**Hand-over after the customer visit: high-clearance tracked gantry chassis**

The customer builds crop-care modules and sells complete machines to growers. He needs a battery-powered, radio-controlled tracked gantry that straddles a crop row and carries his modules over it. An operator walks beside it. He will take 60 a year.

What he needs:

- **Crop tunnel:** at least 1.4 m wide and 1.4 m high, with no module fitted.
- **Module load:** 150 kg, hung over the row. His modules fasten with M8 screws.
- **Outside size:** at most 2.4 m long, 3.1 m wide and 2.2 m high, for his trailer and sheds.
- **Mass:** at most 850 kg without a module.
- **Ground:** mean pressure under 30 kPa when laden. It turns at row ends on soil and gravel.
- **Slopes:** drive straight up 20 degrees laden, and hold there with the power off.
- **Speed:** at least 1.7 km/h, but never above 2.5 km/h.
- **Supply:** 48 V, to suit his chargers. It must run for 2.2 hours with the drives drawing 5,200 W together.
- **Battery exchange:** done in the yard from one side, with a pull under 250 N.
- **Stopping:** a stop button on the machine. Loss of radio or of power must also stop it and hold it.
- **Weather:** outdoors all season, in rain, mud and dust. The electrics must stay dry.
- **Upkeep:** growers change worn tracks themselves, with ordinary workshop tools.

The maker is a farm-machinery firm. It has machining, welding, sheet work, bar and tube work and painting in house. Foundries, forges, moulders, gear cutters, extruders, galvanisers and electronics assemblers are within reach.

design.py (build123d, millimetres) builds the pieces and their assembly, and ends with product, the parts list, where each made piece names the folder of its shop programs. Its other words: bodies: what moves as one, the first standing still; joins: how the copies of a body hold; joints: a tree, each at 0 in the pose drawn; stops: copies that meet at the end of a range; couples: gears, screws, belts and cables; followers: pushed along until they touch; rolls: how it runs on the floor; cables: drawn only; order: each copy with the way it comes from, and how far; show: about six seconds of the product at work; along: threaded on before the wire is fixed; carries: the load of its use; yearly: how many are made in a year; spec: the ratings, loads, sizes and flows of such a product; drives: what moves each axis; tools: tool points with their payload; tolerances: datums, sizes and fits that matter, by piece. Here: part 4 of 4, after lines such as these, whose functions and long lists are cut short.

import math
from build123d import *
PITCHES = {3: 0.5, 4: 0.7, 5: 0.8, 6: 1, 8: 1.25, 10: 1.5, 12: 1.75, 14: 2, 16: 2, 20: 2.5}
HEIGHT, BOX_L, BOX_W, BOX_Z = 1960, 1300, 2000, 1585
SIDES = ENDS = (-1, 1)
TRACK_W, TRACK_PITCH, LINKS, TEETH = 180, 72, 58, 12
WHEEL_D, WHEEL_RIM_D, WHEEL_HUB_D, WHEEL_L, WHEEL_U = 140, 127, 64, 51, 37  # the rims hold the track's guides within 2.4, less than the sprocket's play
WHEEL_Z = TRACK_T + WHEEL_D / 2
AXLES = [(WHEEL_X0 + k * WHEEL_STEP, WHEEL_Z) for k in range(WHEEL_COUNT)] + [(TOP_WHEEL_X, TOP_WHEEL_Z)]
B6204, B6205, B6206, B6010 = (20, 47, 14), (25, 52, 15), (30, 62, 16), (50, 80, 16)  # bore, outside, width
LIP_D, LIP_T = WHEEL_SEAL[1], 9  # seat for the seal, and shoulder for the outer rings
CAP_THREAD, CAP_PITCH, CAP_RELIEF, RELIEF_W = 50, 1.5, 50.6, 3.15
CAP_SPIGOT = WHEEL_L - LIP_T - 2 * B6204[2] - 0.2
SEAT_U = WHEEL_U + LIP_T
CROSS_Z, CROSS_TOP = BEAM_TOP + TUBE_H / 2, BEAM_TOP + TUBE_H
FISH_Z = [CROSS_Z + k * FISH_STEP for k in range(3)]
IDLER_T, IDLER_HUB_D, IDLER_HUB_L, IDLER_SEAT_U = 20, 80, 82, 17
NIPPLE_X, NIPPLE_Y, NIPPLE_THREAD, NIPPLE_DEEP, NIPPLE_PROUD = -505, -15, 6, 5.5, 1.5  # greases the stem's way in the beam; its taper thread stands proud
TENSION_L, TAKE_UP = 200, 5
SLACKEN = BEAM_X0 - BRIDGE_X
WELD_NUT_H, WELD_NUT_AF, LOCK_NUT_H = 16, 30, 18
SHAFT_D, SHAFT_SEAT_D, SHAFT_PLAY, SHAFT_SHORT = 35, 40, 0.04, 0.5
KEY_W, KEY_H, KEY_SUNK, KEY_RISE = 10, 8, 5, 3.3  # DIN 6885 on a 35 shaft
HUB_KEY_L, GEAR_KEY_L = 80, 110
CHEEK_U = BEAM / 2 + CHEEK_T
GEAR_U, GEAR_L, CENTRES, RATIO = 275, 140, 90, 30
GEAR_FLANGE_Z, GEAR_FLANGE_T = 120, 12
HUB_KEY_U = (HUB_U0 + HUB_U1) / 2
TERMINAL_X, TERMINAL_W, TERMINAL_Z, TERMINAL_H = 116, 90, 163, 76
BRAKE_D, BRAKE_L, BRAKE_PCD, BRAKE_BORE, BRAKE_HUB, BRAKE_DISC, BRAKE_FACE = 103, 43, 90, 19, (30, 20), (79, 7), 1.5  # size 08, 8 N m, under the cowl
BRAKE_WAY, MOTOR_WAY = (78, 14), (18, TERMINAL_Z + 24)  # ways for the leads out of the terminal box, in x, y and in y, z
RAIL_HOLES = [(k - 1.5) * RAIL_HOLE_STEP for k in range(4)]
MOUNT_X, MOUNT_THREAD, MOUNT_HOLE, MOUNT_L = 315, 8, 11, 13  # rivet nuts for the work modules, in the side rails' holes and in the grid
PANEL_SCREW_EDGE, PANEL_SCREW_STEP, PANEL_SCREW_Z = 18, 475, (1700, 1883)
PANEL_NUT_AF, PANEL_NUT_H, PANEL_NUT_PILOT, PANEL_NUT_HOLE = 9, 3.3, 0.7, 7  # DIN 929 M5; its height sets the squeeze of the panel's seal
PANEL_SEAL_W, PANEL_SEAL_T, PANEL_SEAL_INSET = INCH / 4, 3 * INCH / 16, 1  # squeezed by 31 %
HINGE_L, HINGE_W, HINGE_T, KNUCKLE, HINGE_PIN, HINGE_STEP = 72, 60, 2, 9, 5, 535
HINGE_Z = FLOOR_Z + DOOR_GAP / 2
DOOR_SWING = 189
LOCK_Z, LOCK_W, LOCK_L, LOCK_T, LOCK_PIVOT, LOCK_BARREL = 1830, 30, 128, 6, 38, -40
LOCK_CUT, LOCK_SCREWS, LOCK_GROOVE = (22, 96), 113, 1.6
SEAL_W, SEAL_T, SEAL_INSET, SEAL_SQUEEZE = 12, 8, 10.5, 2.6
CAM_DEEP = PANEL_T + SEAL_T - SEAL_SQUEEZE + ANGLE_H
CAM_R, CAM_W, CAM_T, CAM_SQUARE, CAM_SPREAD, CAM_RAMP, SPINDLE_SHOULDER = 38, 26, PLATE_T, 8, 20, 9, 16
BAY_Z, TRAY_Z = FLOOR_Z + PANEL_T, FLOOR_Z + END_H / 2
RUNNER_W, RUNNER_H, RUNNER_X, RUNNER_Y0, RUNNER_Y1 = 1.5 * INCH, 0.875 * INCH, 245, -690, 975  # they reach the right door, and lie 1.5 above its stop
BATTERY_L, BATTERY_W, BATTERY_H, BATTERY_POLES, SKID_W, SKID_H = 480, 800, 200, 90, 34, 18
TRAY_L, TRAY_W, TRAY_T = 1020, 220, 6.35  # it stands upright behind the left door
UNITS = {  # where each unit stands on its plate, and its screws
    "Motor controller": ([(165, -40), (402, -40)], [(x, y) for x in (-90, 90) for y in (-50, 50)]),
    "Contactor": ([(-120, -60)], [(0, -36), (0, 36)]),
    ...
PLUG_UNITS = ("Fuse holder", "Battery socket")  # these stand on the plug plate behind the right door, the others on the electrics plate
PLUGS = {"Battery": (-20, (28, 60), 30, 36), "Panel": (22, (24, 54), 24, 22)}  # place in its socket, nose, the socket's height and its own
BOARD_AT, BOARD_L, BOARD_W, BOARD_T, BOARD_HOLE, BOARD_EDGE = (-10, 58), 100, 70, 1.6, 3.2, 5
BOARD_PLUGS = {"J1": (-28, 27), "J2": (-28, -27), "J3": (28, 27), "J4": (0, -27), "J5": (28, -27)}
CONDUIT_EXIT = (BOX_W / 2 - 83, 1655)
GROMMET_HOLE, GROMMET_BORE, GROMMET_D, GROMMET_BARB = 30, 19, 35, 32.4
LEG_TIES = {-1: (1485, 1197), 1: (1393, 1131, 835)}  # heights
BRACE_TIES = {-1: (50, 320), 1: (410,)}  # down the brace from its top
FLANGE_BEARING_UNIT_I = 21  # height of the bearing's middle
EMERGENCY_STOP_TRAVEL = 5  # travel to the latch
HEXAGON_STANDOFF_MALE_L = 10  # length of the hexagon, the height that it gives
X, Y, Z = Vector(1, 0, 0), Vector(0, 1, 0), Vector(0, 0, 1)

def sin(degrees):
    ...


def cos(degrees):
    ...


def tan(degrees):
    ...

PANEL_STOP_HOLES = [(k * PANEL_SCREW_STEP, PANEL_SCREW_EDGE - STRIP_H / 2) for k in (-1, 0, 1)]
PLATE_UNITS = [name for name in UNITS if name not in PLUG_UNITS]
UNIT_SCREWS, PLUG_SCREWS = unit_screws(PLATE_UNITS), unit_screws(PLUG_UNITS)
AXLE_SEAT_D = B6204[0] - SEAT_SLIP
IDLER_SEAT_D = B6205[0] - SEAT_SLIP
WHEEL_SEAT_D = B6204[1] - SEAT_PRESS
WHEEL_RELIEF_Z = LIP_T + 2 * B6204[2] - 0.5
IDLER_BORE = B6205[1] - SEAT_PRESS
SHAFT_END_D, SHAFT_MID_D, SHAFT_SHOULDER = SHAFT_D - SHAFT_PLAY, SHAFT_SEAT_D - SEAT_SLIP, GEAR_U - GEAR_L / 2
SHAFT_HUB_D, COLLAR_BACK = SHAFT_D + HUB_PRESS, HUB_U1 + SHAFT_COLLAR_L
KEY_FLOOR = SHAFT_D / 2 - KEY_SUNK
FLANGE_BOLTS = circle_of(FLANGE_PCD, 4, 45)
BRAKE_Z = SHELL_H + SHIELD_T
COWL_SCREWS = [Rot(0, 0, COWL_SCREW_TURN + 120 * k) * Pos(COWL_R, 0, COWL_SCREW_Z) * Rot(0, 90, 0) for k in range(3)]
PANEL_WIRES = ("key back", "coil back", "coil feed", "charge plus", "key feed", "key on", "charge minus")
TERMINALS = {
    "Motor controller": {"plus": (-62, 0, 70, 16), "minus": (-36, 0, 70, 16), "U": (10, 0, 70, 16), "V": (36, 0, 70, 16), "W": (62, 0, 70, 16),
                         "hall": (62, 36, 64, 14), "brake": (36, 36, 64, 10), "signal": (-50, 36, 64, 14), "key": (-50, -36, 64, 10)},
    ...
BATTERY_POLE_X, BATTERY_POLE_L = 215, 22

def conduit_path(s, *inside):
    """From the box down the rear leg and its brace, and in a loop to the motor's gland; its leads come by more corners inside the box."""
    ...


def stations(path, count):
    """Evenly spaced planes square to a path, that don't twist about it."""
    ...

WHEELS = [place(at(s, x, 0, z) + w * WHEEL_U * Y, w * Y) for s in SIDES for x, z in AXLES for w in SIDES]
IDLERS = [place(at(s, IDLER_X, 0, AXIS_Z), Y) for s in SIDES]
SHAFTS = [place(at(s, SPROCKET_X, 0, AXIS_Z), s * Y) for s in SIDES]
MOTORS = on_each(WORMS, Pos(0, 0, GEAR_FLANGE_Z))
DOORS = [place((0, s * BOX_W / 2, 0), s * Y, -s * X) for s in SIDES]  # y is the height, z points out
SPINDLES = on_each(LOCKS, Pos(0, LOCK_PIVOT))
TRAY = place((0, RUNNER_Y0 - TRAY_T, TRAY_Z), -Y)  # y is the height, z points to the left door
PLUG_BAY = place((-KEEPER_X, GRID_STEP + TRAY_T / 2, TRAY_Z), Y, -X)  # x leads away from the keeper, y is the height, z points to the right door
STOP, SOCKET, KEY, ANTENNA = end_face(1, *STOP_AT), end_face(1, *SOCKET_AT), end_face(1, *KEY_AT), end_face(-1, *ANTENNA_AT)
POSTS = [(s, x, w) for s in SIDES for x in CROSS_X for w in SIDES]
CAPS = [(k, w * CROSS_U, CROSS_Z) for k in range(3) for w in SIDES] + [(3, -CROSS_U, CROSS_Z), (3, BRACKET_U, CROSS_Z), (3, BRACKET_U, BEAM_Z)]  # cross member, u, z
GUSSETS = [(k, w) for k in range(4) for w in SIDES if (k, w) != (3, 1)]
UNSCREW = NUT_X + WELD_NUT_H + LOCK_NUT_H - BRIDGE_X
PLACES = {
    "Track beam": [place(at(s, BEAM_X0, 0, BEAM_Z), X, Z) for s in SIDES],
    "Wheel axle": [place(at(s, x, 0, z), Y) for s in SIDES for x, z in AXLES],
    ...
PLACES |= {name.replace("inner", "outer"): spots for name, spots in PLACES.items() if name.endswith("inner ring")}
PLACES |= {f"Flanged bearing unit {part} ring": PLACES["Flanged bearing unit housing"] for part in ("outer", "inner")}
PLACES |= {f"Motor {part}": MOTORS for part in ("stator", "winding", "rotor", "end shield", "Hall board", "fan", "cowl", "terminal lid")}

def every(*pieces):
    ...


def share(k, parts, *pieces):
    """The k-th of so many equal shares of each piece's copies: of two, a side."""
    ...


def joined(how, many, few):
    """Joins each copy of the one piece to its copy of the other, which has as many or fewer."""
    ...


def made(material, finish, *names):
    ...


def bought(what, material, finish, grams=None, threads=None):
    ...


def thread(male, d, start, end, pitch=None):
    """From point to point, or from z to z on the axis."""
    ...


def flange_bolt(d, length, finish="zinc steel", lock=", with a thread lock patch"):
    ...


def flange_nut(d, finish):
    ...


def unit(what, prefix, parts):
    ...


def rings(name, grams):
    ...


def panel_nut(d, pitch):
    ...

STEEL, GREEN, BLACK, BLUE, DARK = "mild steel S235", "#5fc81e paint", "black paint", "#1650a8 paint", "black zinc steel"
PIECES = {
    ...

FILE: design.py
    **made("steel DC01", GREEN, "Floor sheet", "Roof sheet", "Front panel", "Rear panel", "Door", "Door stiffener", "Panel stiffener"),
    **made(STEEL, "zinc steel", "End washer", "Lock cam"),
    **made("steel DC01", DARK, "Foot shim"),
    **made("stainless steel 303", "stainless steel", "Idler collar", "Idler spacer"),
    **made("aluminium 5052-H32", "anodised aluminium", "Electrics plate"),
    "Hub washer": made(STEEL, DARK, "End washer")["End washer"],
    **made("structural steel S355", BLACK, "Wheel axle"),
    **made("ductile iron", BLACK, "Support wheel", "Idler", "Sprocket hub"),
    **made("free-cutting steel 11SMnPb30", BLACK, "Hub cap"),
    **made("wear steel 450 HB", BLACK, "Sprocket ring"),
    **made("steel C45", "blackened steel", "Idler axle"),
    **made("alloy steel 42CrMo4", BLACK, "Drive shaft"),
    **made("FR4", "green", "Control board"),
    "Rubber track": bought("rubber track belt 180 x 72 x 58, with steel cords and forged cores", "rubber NR", "black rubber", 42000),
    **{name: bought("deep groove ball bearing 6204-2RS C3, sealed both sides, 20 x 47 x 14", *entry) for name, entry in rings("Wheel", 106).items()},
    **{name: bought("deep groove ball bearing 6205-2RS C3, sealed both sides, 25 x 52 x 15", *entry) for name, entry in rings("Idler", 128).items()},
    "Wheel seal": bought("rotary shaft seal DIN 3760 A 28 x 40 x 7, NBR", "rubber NBR", "black rubber", 10),
    "Idler seal": bought("rotary shaft seal DIN 3760 A 32 x 52 x 7, NBR", "rubber NBR", "black rubber", 17),
    "Axle washer": {"bought": "ISO7089 M16"},
    "Axle nut": {"bought": "ISO7040 M16"},
    "Idler circlip": {**bought("bore circlip DIN 472 52 x 2, groove 55 x 2.15", "spring steel", "blackened spring steel", 9), "flexible": True},
    "Idler washer": bought("large washer M12, 13 x 37 x 3, zinc plated, ISO 7093", "steel 200 HV", DARK, 22),
    "Idler bolt": flange_bolt(12, 25, DARK),
    "Grease nipple": bought("angled lubricating nipple, taper thread M6 x 1, zinc plated", "steel", "zinc steel", 6, [thread(True, NIPPLE_THREAD, -NIPPLE_PROUD, -NIPPLE_DEEP)]),
    "Weld nut": bought("hexagon weld nut M20, plain", STEEL, BLACK, 58, [thread(False, 20, 0, WELD_NUT_H)]),
    "Tension lock nut": {"bought": "ISO4032 M20", "finish": DARK},
    "Tension screw": {"bought": f"ISO4017 M20x{TENSION_L}", "finish": DARK},
    "Sprocket screw, thread lock": {"bought": "ISO4762 M10x30", "finish": "blackened steel"},
    "Hub key": bought(f"parallel key DIN6885 A 10 x 8 x {HUB_KEY_L}, steel C45", "steel C45", "bright steel"),
    "Gearbox key": bought(f"parallel key DIN6885 A 10 x 8 x {GEAR_KEY_L}, steel C45", "steel C45", "bright steel"),
    "Shaft end bolt": flange_bolt(12, 30, DARK),
    "Bearing unit bolt, thread lock": {"bought": "ISO4017 M14x30", "finish": "blackened steel"},
    **unit("flanged bearing unit UCF208, shaft 40, bolts 102 apart", "Flanged bearing unit", {
        "housing": ("cast iron", BLACK, 1280), "outer ring": ("bearing steel 100Cr6 with rubber seals", "bright steel", 341), "inner ring": ("bearing steel 100Cr6", "bright steel", 279)}),
    **unit("worm gearbox size 90, 30:1, 410 N m, 35 hollow output, IEC 100 B5 input", "Gearbox", {
        "housing": ("aluminium A380", BLUE, 4600, [thread(False, 12, (CENTRES + x, y, GEAR_FLANGE_Z), (CENTRES + x, y, GEAR_FLANGE_Z - GEAR_FLANGE_T)) for x, y in FLANGE_BOLTS]),
        "cover": ("aluminium A380", BLUE, 600), "side flange": ("aluminium A380", "aluminium", 220), "output hub": ("ductile iron", "bright steel", 2300),
        "worm wheel": ("phosphor bronze", "bronze", 1700), "worm": ("case-hardening steel 16MnCr5", "bright steel", 1400), "end cap": ("aluminium A380", BLUE, 40),
        "output seal": ("rubber NBR", "black rubber", 30), "input seal": ("rubber NBR", "black rubber", 30), **rings("output", 260), **rings("lower", 230), **rings("upper", 270),
        "lower circlip": ("spring steel", "blackened spring steel", 11), "upper circlip": ("spring steel", "blackened spring steel", 16)}),
    "Gearbox bolt": flange_bolt(12, 40, DARK, lock=""),
    "Gearbox nut": flange_nut(12, DARK),
    **unit("brushless DC motor 48 V 2.2 kW, 1500 rpm, 14 N m, with Hall sensor encoder and spring-applied brake 8 N m 25 W, IEC 100 B5", "Motor", {
        "housing": ("aluminium A380", BLACK, 5400), "stator": ("electrical steel M400-50A", "dark steel", 4700), "winding": ("copper", "copper", 2900), "rotor": ("steel C45 with magnets", "bright steel", 5400),
        "end shield": ("aluminium A380", BLACK, 750, [thread(False, 5, (spot * Pos(0, 0, -1.2)).position, (spot * Pos(0, 0, -12)).position) for spot in COWL_SCREWS]),
        "Hall board": ("FR4", "green plastic", 25), "fan": ("PP", "black plastic", 80), "cowl": ("steel DC01", BLACK, 550), "terminal lid": ("aluminium A380", BLACK, 100),
        "brake": ("steel with a copper coil", "dark steel", 1400), "brake disc": ("aluminium with friction linings", "dark steel", 145), "conduit gland": ("pa6", "black plastic", 12), **rings("drive", 200), **rings("fan", 130)}),
    "Motor cowl screw": {"bought": "ISO7045 M5x10"},
    "Motor bolt": flange_bolt(12, 25),
    "Post bolt": flange_bolt(10, 65, DARK, lock=""),
    "Post nut": flange_nut(10, DARK),
    "Rivet nut": {**bought("blind rivet nut M8, reduced head, grip 0.5 to 3, zinc plated", "steel", "zinc steel", 5.3, [thread(False, MOUNT_THREAD, MOUNT_THREAD - MOUNT_L, -MOUNT_L)]), "set": True},
    "Panel nut": bought("hexagon weld nut M5, DIN 929, plain", STEEL, GREEN, 1.7, [thread(False, 5, -PANEL_NUT_PILOT, PANEL_NUT_H)]),
    "Panel screw washer": bought("bonded sealing washer M5, 5.7 x 10 x 1", "steel with an NBR lip", "zinc steel", 0.4),
    "Panel screw, thread lock": {"bought": "ISO7380 M5x8", "finish": GREEN},
    **unit("weld-on butt hinge 72 x 60 x 2, plain steel", "Hinge", {"fixed leaf": (STEEL, GREEN, 60), "moving leaf": (STEEL, GREEN, 42)}),
    **unit("flush lever lock for cabinet doors, quarter turn, keyed", "Lock", {
        "body": ("zinc", BLACK, 150, [thread(False, 4, (0, e * LOCK_SCREWS / 2, 0), (0, e * LOCK_SCREWS / 2, LOCK_T - 0.6)) for e in ENDS]),
        "lever": ("zinc", BLACK, 90, [thread(False, 5, 0.3 - CAM_DEEP - CAM_T, 12 - CAM_DEEP - CAM_T)]), "barrel": ("zinc", "chrome", 25), "gasket": ("rubber EPDM", "black rubber", 1)}),
    "Cam washer": bought("large washer M5, 5.3 x 15 x 1, zinc plated, ISO 7093", "steel 200 HV", "zinc steel", 1.2),
    "Cam screw, thread lock": {"bought": "ISO7045 M5x10"},
    "Lock screw, thread lock": {"bought": "ISO7045 M4x6"},
    "Door seal": bought(f"self-adhesive soft EPDM foam strip {SEAL_W} x {SEAL_T}", "foam", "black foam", 30),
    **{f"{end} seal": bought(f"self-adhesive soft EPDM foam strip {PANEL_SEAL_W:.2f} x {PANEL_SEAL_T:.2f}", "foam", "black foam", 15) for end in ("Front", "Rear")},
    "Grommet": bought(f"push-in rubber grommet for a {GROMMET_HOLE} hole in 3 mm plate, bore {GROMMET_BORE}", "rubber EPDM", "black rubber", 8),
    "Battery": bought("LiFePO4 battery 48 V 280 Ah in a steel case with HDPE skids, handles and poles at one end, with protection board and thermistors", STEEL, "dark grey paint", 111000),
    "Bearer bolt": flange_bolt(8, 16),
    "Motor controller": bought("brushless motor controller 48 V 100 A, Hall inputs, key input with precharge, brake output 48 V 1 A", "aluminium 6063-T6", "aluminium", 1900),
    "Contactor": bought("DC contactor 200 A, coil 12 V 6 W with suppressor", "PBT-GF30 V0", "black plastic", 450),

    "Fuse holder": bought("fuse holder 80 V with 150 A main, 30 A charge and 5 A control fuses", "PBT-GF30 V0", "red plastic", 180),
    "Negative busbar": bought("insulated busbar 250 A, five studs", "PBT-GF30 V0", "black plastic", 220),
    "Converter": bought("DC-DC converter 48 V to 12 V 5 A", "aluminium A380", "aluminium", 230),
    "Receiver": bought("radio control receiver 2.4 GHz, 5 V, with two failsafe stop relays 60 V 2 A", "ABS", "dark grey plastic", 140),
    "Transmitter": bought("hand-held radio control transmitter 2.4 GHz, two sticks", "ABS", "light grey plastic", 550),
    **unit("battery disconnect connector 80 V 175 A, 2 poles, keyed and shrouded", "Battery", {"socket": ("PBT-GF30 V0", "red plastic", 260), "plug": ("PBT-GF30 V0", "red plastic", 210)}),
    **unit("latching connector 80 V 30 A, 7 poles, keyed and shrouded", "Panel", {"socket": ("PBT-GF30 V0", "grey plastic", 140), "plug": ("PBT-GF30 V0", "grey plastic", 70)}),
    "Unit screw, nylon patch": {"bought": "ISO7380 M5x10"},
    "Standoff": bought("male-female hexagon standoff M3 x 10 + 6, 5.5 across flats, brass", "brass", "brass", 2.2, [thread(True, 3, -0.75, -6), thread(False, 3, HEXAGON_STANDOFF_MALE_L, HEXAGON_STANDOFF_MALE_L - 6)]),
    "Board screw, thread lock": {"bought": "ISO7045 M3x6"},
    # The switches, the socket and the antenna seat on sealing washers of their own, which are not drawn
    **unit("emergency stop button 22 mm, 40 mm head, twist release, 2 NC", "Emergency stop", {
        "body": ("pa6", "chrome", 14, [thread(True, 22, -13, -0.5, 1.5)]), "head": ("pa6", "red plastic", 14),
        "nut": ("pa6", "grey plastic", 4, [thread(False, 22, -8, -2, 1.5)]), "contacts": ("pa6", "grey plastic", 28)}),
    **unit("panel key switch 22 mm, 2 positions, maintained, 1 NO", "Key switch", {
        "head": ("pa6", "chrome", 12, [thread(True, 22, -2, -16, 1.5)]), "lock": ("zinc alloy", "chrome", 24),
        "nut": ("pa6", "grey plastic", 2.5, [thread(False, 22, -2, -7, 1.5)]), "contacts": ("pa6", "grey plastic", 20)}),
    "Charging socket": bought("panel charging socket M20, 2 poles, 30 A, with dust cap", "pa6", "black plastic", 25, [thread(True, 20, -14, -0.5, 1.5)]),
    "Charging socket nut": bought("panel charging socket M20, 2 poles, 30 A, with dust cap", *panel_nut(20, 1.5)),
    "Antenna": bought("bulkhead stub antenna 2.4 GHz", "TPU", "black plastic", 12, [thread(True, 6, -14, -0.5, 0.75)]),
    "Antenna nut": bought("bulkhead stub antenna 2.4 GHz", *panel_nut(6, 0.75)),
    **{f"{side} conduit": {**bought("corrugated conduit hose 22 mm, UV-stabilised", "pa6", "black plastic", 120), "flexible": True} for side in ("Left", "Right")},
    "Cable tie": {**bought("cable tie 7.6 x 370, black UV-stabilised nylon, 540 N", "pa66", "black plastic", 5), "flexible": True},
}
PIECES["Support wheel"]["threads"] = [thread(False, CAP_THREAD, WHEEL_L, WHEEL_RELIEF_Z + RELIEF_W, CAP_PITCH)]
PIECES["Hub cap"]["threads"] = [thread(True, CAP_THREAD, -CAP_SPIGOT, -RELIEF_W, CAP_PITCH)]

# Joins: the frames are MIG welded; roof and stops are welded all along to keep rain out, the floor and the deck skins in stitches
JOINS = [
    *[join for piece in ("Top axle stub", "Front cross member", "Cross member", "Rear cross member", "Bracket tube", "Frame gusset", "Bracket wing", "Bearing cheek") for join in joined("weld", piece, "Track beam")],
    *[join for piece in ("Bracket tube", "Bracket wing", "Bearing cheek", "Foot gusset") for join in joined("weld", piece, "Rear cross member")],
    *joined("weld", "Bearing cheek", "Bracket tube"), *joined("weld", "Foot gusset", "Bracket tube"), *joined("weld", "Foot gusset", "Foot plate"),
    *joined("weld", "Thrust plate", "Track beam"), *joined("weld", "Thrust plate", "Front cross member"), *joined("weld", "Weld nut", "Thrust plate"),
    *joined("weld", "Fork stem", "Fork bridge"), *joined("weld", "Fork arm", "Fork bridge"),
    *[join for piece in ("Deck rail", "Deck end", "Deck cross tube", "Leg", "Long brace", "Side brace") for join in joined("weld", piece, "Deck skin")],
    *[join for piece in ("Long brace", "Side brace", "Corner post") for join in joined("weld", piece, "Leg")],
    *joined("weld", "Corner rail", "Corner post"), *joined("weld", "Corner rail", "Top rail"), *joined("weld", "Corner rail", "Roof sheet"), *joined("weld", "Top rail", "Roof sheet"),
    *joined("weld", "Grid rail", "Centre rail"), *joined("weld", "Side door stop", "Corner post"), *joined("weld", "Hinge moving leaf", "Door"),
    *joined("weld", "Side door stop", "Leg"), ["Roof sheet-1", "Roof sheet-2", "weld"],
    *[[stop, f"End rail-{k}", "weld"] for stop, k in zip(every("Panel stop"), (1, 3, 2, 4))],
    *joined("glue", "Door seal", "Door"), *[[f"Grommet-{n}", f"Rear side stop-{n}", "press"] for n in (1, 2)],
    *[[rail, f"End rail-{k // 3 + 1}", "weld"] for k, rail in enumerate(every("Grid rail"))],
    *[["Long rail-3", f"End rail-{k}", "weld"] for k in (3, 4)],
    *joined("press", "Key switch contacts", "Key switch head"),  # the block latches on the head's barrel
    *joined("press", "Wheel bearing outer ring", "Support wheel"), *joined("press", "Wheel seal", "Support wheel"), *joined("press", "Idler bearing outer ring", "Idler"), *joined("press", "Idler seal", "Idler"),
    *joined("press", "Sprocket hub", "Drive shaft"), *joined("weld", "Door stiffener", "Door"), *joined("weld", "Keeper", "Runner"),
    *[[bearer, keeper, "weld"] for bearer, keeper in zip(every("Bearer"), 2 * every("Keeper"))], *[[bearer, f"Floor sheet-{k // 2 + 1}", "weld"] for k, bearer in enumerate(every("Bearer"))],
    *[[nut, rail, "stake"] for nut, rail in zip(every("Rivet nut"), [rail for rail in every("Long rail")[:2] for _ in RAIL_HOLES] + every("Grid rail"))],
    ["Plug plate-1", "Keeper-1", "weld"], ["Plug plate-1", "Floor sheet-2", "weld"],
    ["Transmitter-1", "Deck skin-1", "rests"],
]
for k, (s, side) in enumerate(zip(SIDES, ("Left", "Right"))):
    n, cross, rails = k + 1, share(k, 2, "Front cross member", "Cross member", "Rear cross member"), share(k, 2, "Deck rail")
    JOINS += [[axle, f"Track beam-{n}" if z == WHEEL_Z else f"Top axle stub-{n}", "weld"] for axle, (x, z) in zip(share(k, 2, "Wheel axle"), AXLES)]
    JOINS += [[cap, cross[i] if z == CROSS_Z else f"Bracket tube-{n}", "weld"] for cap, (i, u, z) in zip(share(k, 2, "Tube cap"), CAPS)]
    JOINS += [[gusset, cross[i], "weld"] for gusset, (i, w) in zip(share(k, 2, "Frame gusset"), GUSSETS)]
    JOINS += [[tube, rail, "weld"] for tube in share(k, 2, "Deck end", "Deck cross tube") for rail in rails]
    JOINS += [[post, rails[i % 2], "weld"] for i, post in enumerate(share(k, 2, "Deck post"))]
    for i, (leg, post) in enumerate(zip(share(k, 2, "Leg"), share(k, 2, "Corner post"))):
        JOINS += [[f"Long rail-{n}", leg, "weld"], [f"End rail-{i + 1}", leg, "weld"], [f"End rail-{i + 3}", post, "weld"]]
    for i, post in enumerate(share(k, 2, "Deck post")):
        JOINS += [[sleeve, tube, "weld"] for sleeve, tube in zip(share(k * len(POSTS) // 2 + i, len(POSTS), "Spacer sleeve"), (cross[i // 2], post, post))]
    JOINS += [[part, f"Long rail-{n}", "weld"] for part in ["Centre rail-1", *share(k, 2, "Hinge fixed leaf")]]
    JOINS += [[part, f"Floor sheet-{n}", "weld"] for part in [f"Long rail-{n}", "End rail-1", "End rail-2", "Centre rail-1", *every("Grid rail")[2 * k::3], *every("Grid rail")[1::3], *every("Runner", "Keeper")]]
    JOINS += [[stop, rail, "weld"] for stop, rail in zip(share(k, 2, "Door stop"), (f"Long rail-{n}", f"Top rail-{n}"))]
    JOINS += [[f"Door stop-{2 * n}", rail, "weld"] for rail in share(k, 2, "Corner rail")] + [[a, b, "weld"] for a in share(k, 2, "Door stop") for b in share(k, 2, "Side door stop")]
    JOINS += [[part, f"Roof sheet-{n}", "weld"] for part in ("Long rail-3", "End rail-3", "End rail-4")]
    ties = every("Cable tie")[k * (len(LEG_TIES[-1]) + len(BRACE_TIES[-1])):]
    for tie, tube in zip(ties, [f"Leg-{2 * n}"] * len(LEG_TIES[s]) + [f"Long brace-{2 * n}"] * len(BRACE_TIES[s])):
        JOINS += [[tie, tube, "tie"], [tie, f"{side} conduit-1", "tie"]]
    JOINS += [[f"{side} conduit-1", f"Motor conduit gland-{n}", "press"]]  # the gland's claws catch in the conduit's ribs
for k, end in enumerate(("Front", "Rear")):
    rows, sides = share(k, 2, "Panel stop"), every(f"{end} side stop")
    JOINS += [[part, stop, "weld"] for part, stop in zip(share(k, 2, "Panel nut"), [row for row in rows for _ in PANEL_STOP_HOLES] + [side for side in sides for _ in PANEL_SCREW_Z])]
    JOINS += [[stop, tube, "weld"] for piece in ("Leg", "Corner post") for stop, tube in zip(sides, every(piece)[k::2])] + [[f"{end} seal-1", f"{end} panel-1", "glue"]]
    JOINS += [[stop, other, "weld"] for stop in sides for other in rows + every("End rail")[k::2]] + [[angle, f"{end} panel-1", "weld"] for angle in share(k, 2, "Panel stiffener")]

# Bodies and joints; wheels turn about -y, so that a positive angle drives forward
BODIES, JOINTS, COUPLES, FOLLOWERS, STOPS, DRIVES = {"frame": []}, [], [], [], [], []


def joint(name, kind, on, point, axis, members, **more):
    BODIES[name] = members
    JOINTS.append({"name": name, "type": kind, "on": on, "moves": name, "at": point, "axis": axis, **more})


for k, (s, side) in enumerate(zip(SIDES, ("left", "right"))):
    n, sprocket, door = k + 1, f"{side} sprocket", f"{side} door"
    on_belt = lambda name, wheel: {"follows": name, "drive": sprocket, "between": [f"Sprocket ring-{n}", wheel], "belt": f"Rubber track-{n}"}
    joint(sprocket, "hinge", "frame", SHAFTS[k].position, -Y, share(k, 2, "Drive shaft", "Sprocket hub", "Sprocket ring", "Sprocket screw, thread lock", "Hub key", "Gearbox key", "End washer", "Hub washer", "Shaft end bolt",
          "Flanged bearing unit inner ring", "Gearbox output hub", "Gearbox worm wheel", "Gearbox output bearing inner ring"))
    joint(f"{side} rotor", "hinge", "frame", MOTORS[k].position, Z, share(k, 2, "Motor rotor", "Motor fan", "Motor brake disc", "Motor drive bearing inner ring", "Motor fan bearing inner ring",
          "Gearbox worm", "Gearbox lower bearing inner ring", "Gearbox upper bearing inner ring"))
    COUPLES.append({"follows": f"{side} rotor", "drive": sprocket, "ratio": -RATIO, "between": [f"Gearbox worm-{n}", f"Gearbox worm wheel-{n}"], "unit": True})
    # 14 N m x 30 x 0.78, which is 80 % of the gearbox's rating; the controller holds the motor to 1125 rpm, 1.94 km/h. The brakes hold the laden machine on 22 degrees, without counting friction
    DRIVES.append({"joint": sprocket, "by": [f"Motor stator-{n}", f"Motor rotor-{n}"], "rated": 328, "peak": 490, "speed": 225, "brake": True})
    # The lock nut is backed off before the screw is turned; with a stretched track the screw goes on for 45 more
    joint(f"{side} tension screw", "screw", "frame", PLACES["Tension screw"][k].position, X, [f"Tension screw-{n}"], pitch=PITCHES[20], range=[-360 * TAKE_UP / PITCHES[20], 360 * UNSCREW / PITCHES[20]],
          comes_out=True, holds_by=[f"Tension lock nut-{n}", f"Weld nut-{n}"])
    joint(f"{side} fork", "slide", "frame", PLACES["Fork stem"][k].position, X, share(k, 2, "Fork stem", "Fork bridge", "Fork arm", "Idler axle", "Idler spacer", "Idler collar", "Idler washer", "Idler bolt", "Idler bearing inner ring"), range=[-TAKE_UP, SLACKEN])
    FOLLOWERS.append({"joint": f"{side} fork", "between": [f"Fork bridge-{n}", f"Tension screw-{n}"], "pushed": True})  # the track's pull keeps it on the screw
    STOPS += [{"joint": f"{side} fork", "at": SLACKEN, "between": [f"Fork bridge-{n}", f"Track beam-{n}"]}, {"joint": f"{side} fork", "at": -TAKE_UP, "between": [f"Idler-{n}", f"Rubber track-{n}"]}]
    joint(f"{side} idler", "hinge", f"{side} fork", IDLERS[k].position, -Y, share(k, 2, "Idler", "Idler bearing outer ring", "Idler circlip", "Idler seal"))
    COUPLES.append(on_belt(f"{side} idler", f"Idler-{n}"))
    for i in range(len(WHEELS) // 2):
        j = k * len(WHEELS) // 2 + i
        joint(f"{side} wheel {i + 1}", "hinge", "frame", WHEELS[j].position, -Y, share(j, len(WHEELS), "Support wheel", "Wheel bearing outer ring", "Wheel seal", "Hub cap"))
        COUPLES.append(on_belt(f"{side} wheel {i + 1}", f"Support wheel-{j + 1}"))
    joint(door, "hinge", "frame", (DOORS[k] * Pos(0, HINGE_Z, KNUCKLE / 2)).position, -s * X, share(k, 2, "Door", "Door stiffener", "Door seal", "Hinge moving leaf", "Lock body", "Lock gasket", "Lock barrel", "Lock screw, thread lock"),
          range=[0, DOOR_SWING], after={f"{side} lock": 90}, holds_by="hand")
    joint(f"{side} lock", "hinge", door, SPINDLES[k].position, s * Y, share(k, 2, "Lock lever", "Lock cam", "Cam washer", "Cam screw, thread lock"), range=[0, 90], holds_by=[f"Lock cam-{n}", f"Door stop-{2 * n}"])
joint("stop button", "slide", "frame", STOP.position, -X, ["Emergency stop head-1"], range=[0, EMERGENCY_STOP_TRAVEL], holds_by=["Emergency stop head-1", "Emergency stop body-1"])
joint("key", "hinge", "frame", KEY.position, X, ["Key switch lock-1"], range=[-90, 0], holds_by=["Key switch lock-1", "Key switch head-1"])


# Cables
def bent(corners, d):
    """Points and headings along straights that are joined by arcs of more than three diameters' radius."""
    ways, radius = [(b - a).normalized() for a, b in zip(corners, corners[1:])], 3.3 * d
    points = [(corners[0], ways[0])]
    for corner, before, after in zip(corners[1:], ways, ways[1:]):
        half = before.get_angle(after) / 2
        points += [(corner - before * radius * tan(half), before), (corner + (after - before).normalized() * radius * (1 / cos(half) - 1), (before + after).normalized()),
                   (corner + after * radius * tan(half), after)]
    return [*points, (corners[-1], ways[-1])]


def lead(d, colour, *corners, then=()):
    return {"d": d, "finish": f"{colour} rubber", "through": [["frame", [round(v, 2) for v in p], [round(v, 3) for v in way]] for p, way in [*bent(corners, d), *then]]}


def on_plate(x, y, height):
    return (TRAY * Pos(x, y, height)).position


def terminal(name, which, k=0):
    (x0, y0), (x, y, top, _) = UNITS[name][0][k], TERMINALS[name][which]
    return x0 + x, y0 + y, top


def plug(name):
    return BOARD_AT[0] + BOARD_PLUGS[name][0], BOARD_AT[1] + BOARD_PLUGS[name][1], HEXAGON_STANDOFF_MALE_L + BOARD_T


def rise(spot, height):
    return [on_plate(*spot), on_plate(*spot[:2], height)]


def over(d, colour, start, end, height, *past):
    """From terminal to terminal at that height over the plate, past the places given."""
    return lead(d, colour, *rise(start, height), *[on_plate(x, y, height) for x, y in past], *reversed(rise(end, height)))


def behind(frame, x, y, depth, lane):
    """Into a terminal on the back of an end panel, from a lane that runs along the panel."""
    end = (frame * Pos(x, y, -depth)).position
    return [Vector(lane, end.Y, end.Z), end]


def out_of_plug(name, side, y, lane):
    _, (length, _), _, high = PLUGS[name]
    start = (PLACES[f"{name} plug"][0] * Pos(side * (length / 2 + 4), y, high / 2)).position
    return [start, Vector(lane, start.Y, start.Z)]


def battery_lead(colour, e):
    """From the plug to the pole beside it; it comes out with the battery."""
    start, turn = out_of_plug("Battery", -1, e * 16, -BATTERY_POLE_X)
    pole = Vector(-BATTERY_POLE_X, BATTERY_W / 2 + BATTERY_POLE_L, TRAY_Z + e * BATTERY_POLES / 2)
    return lead(11, colour, start, turn, pole + Y * 25, pole)


def by_plug(name, which, height):
    """Out of a terminal on the plug plate, to that height over it."""
    x, y, top = terminal(name, which)
    return [(PLUG_BAY * Pos(x, y, z)).position for z in (top, height)]


def to_switchgear(d, colour, start, end, height, *past):
    """From the plug plate low along the floor, round the electrics plate's front edge, and at that height over it to a terminal, past the places given."""
    lane, out = -TRAY_L / 2 - 30, start[-1]
    run = [Vector(lane, y, out.Z - sunk) for y, sunk in ((out.Y, 0), (400, 0), (200, 95), (-400, 95), (-600, 0), (on_plate(0, 0, height).Y, 0))]
    return lead(d, colour, *start, *run, *[on_plate(x, y, height) for x, y in past], *reversed(rise(end, height)))


def panel_lead(d, colour, which, lane, *end):
    return lead(d, colour, *out_of_plug("Panel", 1, 8 * PANEL_WIRES.index(which) - 24, lane), *behind(*end, lane))


def motor_leads(k):
    """Three phases, the Hall cable and the brake's, side by side to the conduit and through it."""
    (exit_y, exit_z), lane, level = CONDUIT_EXIT, TRAY_L / 2 + 36, TRAY_Z + UNITS["Motor controller"][0][k][1]
    path = conduit_path(SIDES[k], *([(lane, RUNNER_Y0, level), (lane, -600, level), (lane, -400, exit_z), (lane, exit_y, exit_z)] if k else [(lane - 60, -exit_y, exit_z)]))
    planes, leads = stations(path, round(path.length / 24)), []
    for which, d, colour, reach, turn, height in MOTOR_LEADS:
        first, *run = [(plane.from_local_coords((reach * cos(turn), reach * sin(turn), 0)), plane.z_dir) for plane in planes]
        leads.append(lead(d, colour, *rise(terminal("Motor controller", which, k), height), first[0] - first[1] * height, first[0], then=[*run, (run[-1][0] - Y * (TERMINAL_W / 2 + 10), -Y)]))
    (x, y), z, top = BRAKE_WAY, MOTOR_WAY[1] - 3, BRAKE_Z + BRAKE_L - 15
    to_brake = [(x + 26, 0, z), (x + 26, y, z), (x, y, z), (x, y, top), (math.sqrt((BRAKE_D / 2) ** 2 - y ** 2), y, top)]
    return [*leads, lead(3.6, "black", *[(MOTORS[k] * Pos(*p)).position for p in to_brake])]


# Rails:
#   48 V main, 150 A: battery, disconnect plug, main fuse, contactor, both controllers (54 A each at 14 N m, limited to 80 A, which is 21 N m); back through the negative busbar. 35 mm2, then 16 mm2.
#   48 V key, 5 A: control fuse, key switch, then the converter and the second stop channel.
#   48 V charge, 30 A: charging socket, charge fuse, disconnect plug, battery.
#   12 V, 5 A: converter to the control board (J1). 5 V, 0.1 A: the board's regulator, for its processor and the receiver (J3).
#   The disconnect plug, behind the right door, makes all of them dead; the fuses lie beside it. The rear panel's seven wires end in one plug.
# Loads:
#   Each motor: its controller's U, V and W by three 10 mm2 leads, and its Hall sensors by a shielded five-core cable, all in that side's conduit. The fans are on the motors' shafts.
#   Each brake, 0.5 A: its controller's brake output by a two-core cable in the same conduit. It is lifted only while the controller drives; at rest, and on any loss of power, its springs hold the machine.
#   Each controller: speed, direction and enable from the board (J4 left, J5 right).
# Two stop channels, of which either one stops the machine; the receiver opens its relays by itself when the radio is lost:
#   1. Contactor coil, 0.5 A: board (J2), the stop button's first contact, the receiver's first relay. The board senses this loop, and after a stop closes the contactor only with the sticks centred.
#   2. Controllers' key inputs, which feed their logic and precharge their capacitors: key switch, the stop button's second contact, the receiver's second relay.
MOTOR_LEADS = [("U", 6.4, "yellow", 4.2, 180, 185), ("V", 6.4, "green", 4.2, 60, 165), ("W", 6.4, "blue", 4.2, 300, 115), ("hall", 3.6, "grey", 6.2, 240, 140), ("brake", 3.6, "black", 6.2, 0, 150)]  # size, place in the bundle, height
CABLES = [
    battery_lead("red", -1), battery_lead("black", 1),
    lead(11, "red", *by_plug("Battery socket", "plus", 85), *reversed(by_plug("Fuse holder", "in", 85))),
    to_switchgear(11, "black", by_plug("Battery socket", "minus", 110), terminal("Negative busbar", "battery"), 85),
    to_switchgear(11, "red", by_plug("Fuse holder", "out", 85), terminal("Contactor", "in"), 125),
    over(8, "red", terminal("Contactor", "out"), terminal("Motor controller", "plus", 0), 115),
    over(8, "red", terminal("Contactor", "out"), terminal("Motor controller", "plus", 1), 115, (10, -80)),
    over(8, "black", terminal("Negative busbar", "left"), terminal("Motor controller", "minus", 0), 125),
    over(8, "black", terminal("Negative busbar", "right"), terminal("Motor controller", "minus", 1), 125),
    to_switchgear(5, "red", by_plug("Fuse holder", "charge", 60), terminal("Panel socket", "charge plus"), 65, (-218, -35)),
    over(5, "black", terminal("Negative busbar", "charge"), terminal("Panel socket", "charge minus"), 65),
    to_switchgear(3, "red", by_plug("Fuse holder", "control", 60), terminal("Panel socket", "key feed"), 70, (-218, -55)),
    over(3, "orange", terminal("Panel socket", "key on"), terminal("Converter", "plus"), 50, (-40, 100)),
    over(3, "black", terminal("Converter", "minus"), terminal("Negative busbar", "converter"), 70),
    over(5, "grey", terminal("Converter", "out"), plug("J1"), 55),
    over(3, "red", plug("J2"), terminal("Panel socket", "coil feed"), 85),
    over(3, "brown", terminal("Panel socket", "coil back"), terminal("Receiver", "coil in"), 90),
    over(3, "brown", terminal("Receiver", "coil out"), terminal("Contactor", "coil plus"), 85),
    over(3, "blue", terminal("Contactor", "coil minus"), plug("J2"), 85),
    over(3, "violet", terminal("Panel socket", "key back"), terminal("Receiver", "key in"), 60, (110, 20)),
    over(3, "violet", terminal("Receiver", "key out"), terminal("Motor controller", "key", 0), 75),
    over(3, "violet", terminal("Motor controller", "key", 0), terminal("Motor controller", "key", 1), 75),
    over(4, "grey", plug("J3"), terminal("Receiver", "channels"), 50),
    over(5, "grey", plug("J4"), terminal("Motor controller", "signal", 0), 85),
    over(5, "grey", plug("J5"), terminal("Motor controller", "signal", 1), 85),
    panel_lead(3, "violet", "key back", 522, STOP, 5, -14, 46),
    panel_lead(3, "brown", "coil back", 531, STOP, -5, -14, 46),
    panel_lead(3, "red", "coil feed", 540, STOP, -5, 14, 46),
    panel_lead(5, "red", "charge plus", 549, SOCKET, 0, 4, 24),
    panel_lead(3, "red", "key feed", 558, KEY, 0, 15, 42),
    panel_lead(3, "orange", "key on", 567, KEY, 0, -15, 42),
    panel_lead(5, "black", "charge minus", 576, SOCKET, 0, -4, 24),
    lead(3, "orange", *reversed(behind(KEY, 0, -15, 42, 590)), *behind(STOP, 5, 14, 46, 590)),
    lead(3, "black", *rise(terminal("Receiver", "antenna"), 50), on_plate(-70, -100, 50), on_plate(-570, -100, 50), *behind(ANTENNA, 0, 0, 14, -570)),
    *motor_leads(0), *motor_leads(1),
]


# Order of assembly
def put(names, way=None, travel=None, **more):
    return {"put": names, **({"from": way, "travel": travel} if way else {}), **more}


def from_their_axes(names, travel, way=1):
    """Steps that bring copies in along their own z, those of one direction together."""
    steps = {}
    for name in names:
        piece, _, number = name.rpartition("-")
        steps.setdefault(tuple(round(v, 3) + 0 for v in Plane(PLACES[piece][int(number) - 1]).z_dir * way), []).append(name)
    return [put(together, heading, travel) for heading, together in steps.items()]


def one_by_one(names, way, travel):
    return [put([name], way, travel) for name in names]


def parts_of(k, name):
    return share(k, 2, *[piece for piece, entry in PIECES.items() if entry.get("bought") == PIECES[name]["bought"]])


def at_posts(piece, way):
    """The copies at the posts that stand on that side (along y) of their track."""
    return [name for k, (s, x, w) in enumerate(POSTS) if s * w == way for name in share(k, len(POSTS), piece)]


def with_rings(name, k):
    return [f"{name} bearing {ring} ring-{k + 1}" for ring in ("inner", "outer")]


BOTTOM_AXLES = [name for name, (x, z) in zip(every("Wheel axle"), AXLES * 2) if z == WHEEL_Z]
BY_GEARBOX = [share(k, 2, "Fish plate")[-1] for k in range(2)]
LOWER_SLEEVES = every("Spacer sleeve")[::len(FISH_Z)]
ORDER = [
    put(every("Track beam")), put(BOTTOM_AXLES, -Z, 60), put(every("Top axle stub"), Z, 60), put([name for name in every("Wheel axle") if name not in BOTTOM_AXLES], Z, 60),
    put(every("Front cross member", "Cross member", "Rear cross member"), Z, 100), put(every("Bracket tube"), -Z, 100), put(every("Frame gusset"), -Z, 100),
    put(every("Thrust plate"), Z, 80), put(every("Weld nut"), Z, 80), put(LOWER_SLEEVES, path=[50 * X, 200 * Z]),
    *from_their_axes([name for name, (i, u, z) in zip(every("Tube cap"), CAPS * 2) if z == CROSS_Z], 30), *from_their_axes([name for name, (i, u, z) in zip(every("Tube cap"), CAPS * 2) if z != CROSS_Z], 30),
    put(every("Bracket wing"), Z, 100), put(every("Bearing cheek", "Foot gusset"), X, 150), put(every("Foot plate"), X, 50),
    put(every("Grease nipple"), Z, 60),
]
for k, wheel in enumerate(WHEELS):  # each wheel is built under the bench press, and slides on whole
    out = Plane(wheel).z_dir
    ORDER += [{"group": f"wheel set {k + 1}", "steps": [put([f"Support wheel-{k + 1}"]), *[put(with_rings("Wheel", 2 * k + i), out, 60) for i in range(2)], put([f"Wheel seal-{k + 1}"], -out, 20)]},
              put([f"@wheel set {k + 1}"], out, 80)]
ORDER += [*from_their_axes(every("Axle washer"), 40), *from_their_axes(every("Axle nut"), 40), *from_their_axes(every("Hub cap"), 40)]
for k, (s, side) in enumerate(zip(SIDES, ("left", "right"))):
    n = k + 1
    ORDER += [
        put([f"Tension lock nut-{n}"], Z, 60), put([f"Tension screw-{n}"], X, 150),
        {"group": f"{side} idler set", "steps": [
            put([f"Idler-{n}"]), *from_their_axes(share(k, 2, "Idler circlip"), 40), put(with_rings("Idler", 2 * k), -Y, 40), put([f"Idler spacer-{n}"], Y, 70), put(with_rings("Idler", 2 * k + 1), Y, 40),
            *from_their_axes(share(k, 2, "Idler seal"), 20, -1), *from_their_axes(share(k, 2, "Idler collar"), 20, -1)]},
        {"group": f"{side} fork set", "steps": [
            put([f"Fork bridge-{n}"]), put([f"Fork stem-{n}"], X, 40), put(share(k, 2, "Fork arm"), -X, 40), put([f"@{side} idler set"], -X, 200), put([f"Idler axle-{n}"], Y, 120),
            *from_their_axes(share(k, 2, "Idler washer"), 20), *from_their_axes(share(k, 2, "Idler bolt"), 50)]},
        put([f"@{side} fork set"], -X, 260),
        put(parts_of(k, "Flanged bearing unit housing"), s * Y, 60), put(share(k, 2, "Bearing unit bolt, thread lock"), s * Y, 50),
        {"group": f"{side} sprocket set", "steps": [
            put([f"Drive shaft-{n}"]), put([f"Hub key-{n}"], X, 30), put([f"Sprocket hub-{n}"], -s * Y, 100), put([f"Sprocket ring-{n}"], s * Y, 380), put(share(k, 2, "Sprocket screw, thread lock"), -s * Y, 50)]},
        put([f"@{side} sprocket set"], -s * Y, 400), put([f"Gearbox key-{n}"], X, 30), put(parts_of(k, "Gearbox housing"), s * Y, 180), put(share(k, 2, "Foot shim"), Z, 220),
        put(share(k, 2, "Gearbox bolt"), -X, 45), *[put(share(k, 2, "Gearbox nut")[2 * i:2 * i + 2], path=[18 * X, s * w * 40 * Y]) for i, w in enumerate(SIDES)],
        *from_their_axes(share(k, 2, "End washer", "Hub washer"), 30), *from_their_axes(share(k, 2, "Shaft end bolt"), 40),
        put(parts_of(k, "Motor housing"), Z, 100), *from_their_axes(share(k, 2, "Motor cowl screw"), 20),
        *[put([bolt], path=[30 * Z, math.copysign(150, x) * X]) for bolt, (x, y) in zip(share(k, 2, "Motor bolt"), FLANGE_BOLTS)],
    ]
ORDER += [
    put(every("Rubber track"), in_place="wound"),  # endless: it is levered on from the inner side with the idler drawn back
    {"group": "gantry", "steps": [  # the posts are welded with the two track frames as their jig
        put(every("Deck rail")), *[put(every("Deck end")[i::2], e * X, 60) for i, e in enumerate(ENDS)], put(every("Deck cross tube"), Z, 80), put(every("Deck post"), -Z, 40), put(every("Deck skin"), Z, 40),
        put(every("Leg"), Z, 40), put(every("Long brace"), Z, 60), put(every("Side brace"), Z, 60), put(every("Long rail")[:2], Z, 150), put(every("End rail")[:2], Z, 150), put(every("Centre rail"), Z, 80), put(every("Grid rail"), Z, 80),
        *one_by_one(every("Floor sheet"), Z, 80), put(every("Runner"), Z, 80), put(every("Keeper"), Z, 80), put(every("Bearer"), Z, 80), put(every("Plug plate"), Z, 80),
        put(every("Corner post"), Z, 40), put(every("Corner rail"), Z, 80), put(every("Top rail"), Z, 80), put(every("End rail")[2:], Z, 80),
        put(["Long rail-3"], Z, 80), *from_their_axes(every("Panel stop", "Door stop"), 60), *from_their_axes(every("Side door stop"), 60),
        put(every("Front side stop"), -X, 60), put(every("Rear side stop"), X, 60),
        *from_their_axes(every("Panel nut"), 20), *one_by_one(every("Roof sheet"), Z, 40),
        *[step for n, s in zip((1, 2), SIDES) for step in ({"group": f"door set {n}", "steps": [put([f"Door-{n}"]), put([f"Door stiffener-{n}"], -s * Y, 40)]}, put([f"@door set {n}"], s * Y, 60))],
        *from_their_axes(every("Hinge fixed leaf", "Hinge moving leaf"), 40), *[put([name for name in at_posts("Spacer sleeve", way) if name not in LOWER_SLEEVES], path=[50 * X, way * 120 * Y]) for way in SIDES]]},
    put(["@gantry"], Z, 200),  # its posts are set down on the bare cross members; to change a track, that side's fish plates come off and its deck is jacked up by 100
    *[put([name for name in at_posts("Fish plate", way)[i::2] if name not in BY_GEARBOX], path=[e * 10 * X, way * 120 * Y]) for i, e in enumerate(ENDS) for way in SIDES],
    *[put([name], path=[10 * X - s * 14 * Y + 5 * Z, 450 * X]) for name, s in zip(BY_GEARBOX, SIDES)],
    put(every("Post bolt"), X, 70), *[put(at_posts("Post nut", way), path=[-20 * X, way * 120 * Y]) for way in SIDES], put(every("Rivet nut"), -Z, 30),
    put(["Battery-1"], Y, 1450, aside={name: [0, 100, -300] for name in share(1, 2, "Door", "Door stiffener", "Hinge moving leaf")}),  # with the right door hanging open
    put(every("Bearer bolt")[4:], path=[100 * Y, 1000 * X]),
    put(every("Door seal"), in_place="wound"),  # laid from the roll, with the door open
    *from_their_axes(every("Lock body", "Lock gasket", "Lock barrel", "Lock lever"), 50),
    *[put(share(k, 2, piece), path=[-s * 200 * Y, -80 * Z, 800 * X]) for piece in ("Lock screw, thread lock", "Lock cam", "Cam washer", "Cam screw, thread lock") for k, s in enumerate(SIDES)],  # fitted with the door open
    {"group": "electrics", "steps": [
        put(["Electrics plate-1"]), put(every(*PLATE_UNITS, "Panel plug", "Standoff"), -Y, 120), put(every("Unit screw, nylon patch")[:len(UNIT_SCREWS)], -Y, 120),
        put(["Control board-1"], -Y, 40), put(every("Board screw, thread lock"), -Y, 20)]},
    put(["@electrics"], path=[-10 * Y, 1200 * X]), put(every("Bearer bolt")[:4], path=[-130 * Y, 1000 * X]),
    put(every(*PLUG_UNITS, "Battery plug"), path=[120 * Y, -800 * X]), put(every("Unit screw, nylon patch")[len(UNIT_SCREWS):], path=[80 * Y, -800 * X]),
    put(every("Grommet"), X, 30), put(every("Left conduit", "Right conduit"), in_place="threaded"), put(every("Cable tie"), in_place="tied"),
    {"group": "rear wall", "steps": [
        put(["Rear panel-1"]), put(share(1, 2, "Panel stiffener"), -X, 40), put(["Rear seal-1"], -X, 20), put(every("Emergency stop body", "Emergency stop head", "Key switch head", "Key switch lock", "Charging socket"), X, 50),
        put(every("Emergency stop nut", "Key switch nut", "Charging socket nut"), -X, 40), put(every("Emergency stop contacts", "Key switch contacts"), -X, 30)]},
    {"group": "front wall", "steps": [put(["Front panel-1"]), put(share(0, 2, "Panel stiffener"), X, 40), put(["Front seal-1"], X, 20), put(["Antenna-1"], -X, 30), put(["Antenna nut-1"], X, 30)]},
    put(["@rear wall"], X, 100), put(["@front wall"], -X, 60), *from_their_axes(every("Panel screw washer"), 20), *from_their_axes(every("Panel screw, thread lock"), 20),
    put(["Transmitter-1"], Y, 180),
]


def seats(band, *spots):
    return {"general": "ISO 2768-mK", "features": [{"at": [-d / 2, 0, z], "size": band, "ra": 1.6} for d, z in spots]}


TOLERANCES = {
    "Wheel axle": seats("js6", *[(AXLE_SEAT_D, s * (SEAT_U + B6204[2])) for s in SIDES]),
    "Support wheel": seats("JS7", (WHEEL_SEAT_D, LIP_T + B6204[2])),
    "Idler axle": seats("js6", (IDLER_SEAT_D, IDLER_SEAT_U + B6205[2] / 2)),
    "Idler": seats("JS7", (IDLER_BORE, IDLER_SEAT_U + B6205[2] / 2)),
    "Drive shaft": seats("js6", (SHAFT_HUB_D, HUB_KEY_U), (SHAFT_MID_D, CHEEK_U + FLANGE_BEARING_UNIT_I), (SHAFT_END_D, GEAR_U)),
    "Sprocket hub": seats("H7", (SHAFT_D, HUB_KEY_U)),
}
# The keyways' flanks: the keys are fitted to the shaft's milled ones; the hub's is broached to JS9 and checked with a gauge block
for name, x, spots, place in (("Drive shaft", KEY_FLOOR + 2, (HUB_KEY_U, GEAR_U), 0.03), ("Sprocket hub", SHAFT_D / 2 + 2, (HUB_KEY_U,), 0.01)):
    TOLERANCES[name]["features"] += [{"at": [x, s * KEY_W / 2, u], "place": place} for u in spots for s in SIDES]
RUN = 540


def drive(turn):
    return {"left sprocket": turn, "right sprocket": turn, "roll": turn / 360 * TEETH * TRACK_PITCH}


product = {
    "name": "High-clearance tracked gantry chassis, an outdoor field robot",
    "yearly": 60,
    "pieces": PIECES,
    "bodies": BODIES,
    "joins": JOINS,
    "joints": JOINTS,
    "couples": COUPLES,
    "followers": FOLLOWERS,
    "stops": STOPS,
    "drives": DRIVES,
    "rolls": {"along": -X, "wheels": []},
    "tools": [{"on": "Centre rail-1", "at": [0, 0, BOX_Z], "payload_kg": 150}],
    "carries": [{"on": ["Centre rail-1", *every("Grid rail")], "newtons": 1500}],
    "tolerances": TOLERANCES,
    "cables": CABLES,
    "order": ORDER,
    "show": [{"move": {"key": -90}, "seconds": 0.3}, {"move": drive(RUN), "seconds": 2.5}, {"move": drive(0), "seconds": 2.5}, {"move": {"left lock": 90}, "seconds": 0.4}, {"move": {"left door": 120}, "seconds": 1}],
    "spec": {"grams": 800000, "volts": 48, "watts": 5200, "run_hours": 2.2, "use": "vehicle, outdoor", "rpm": 1500},
}
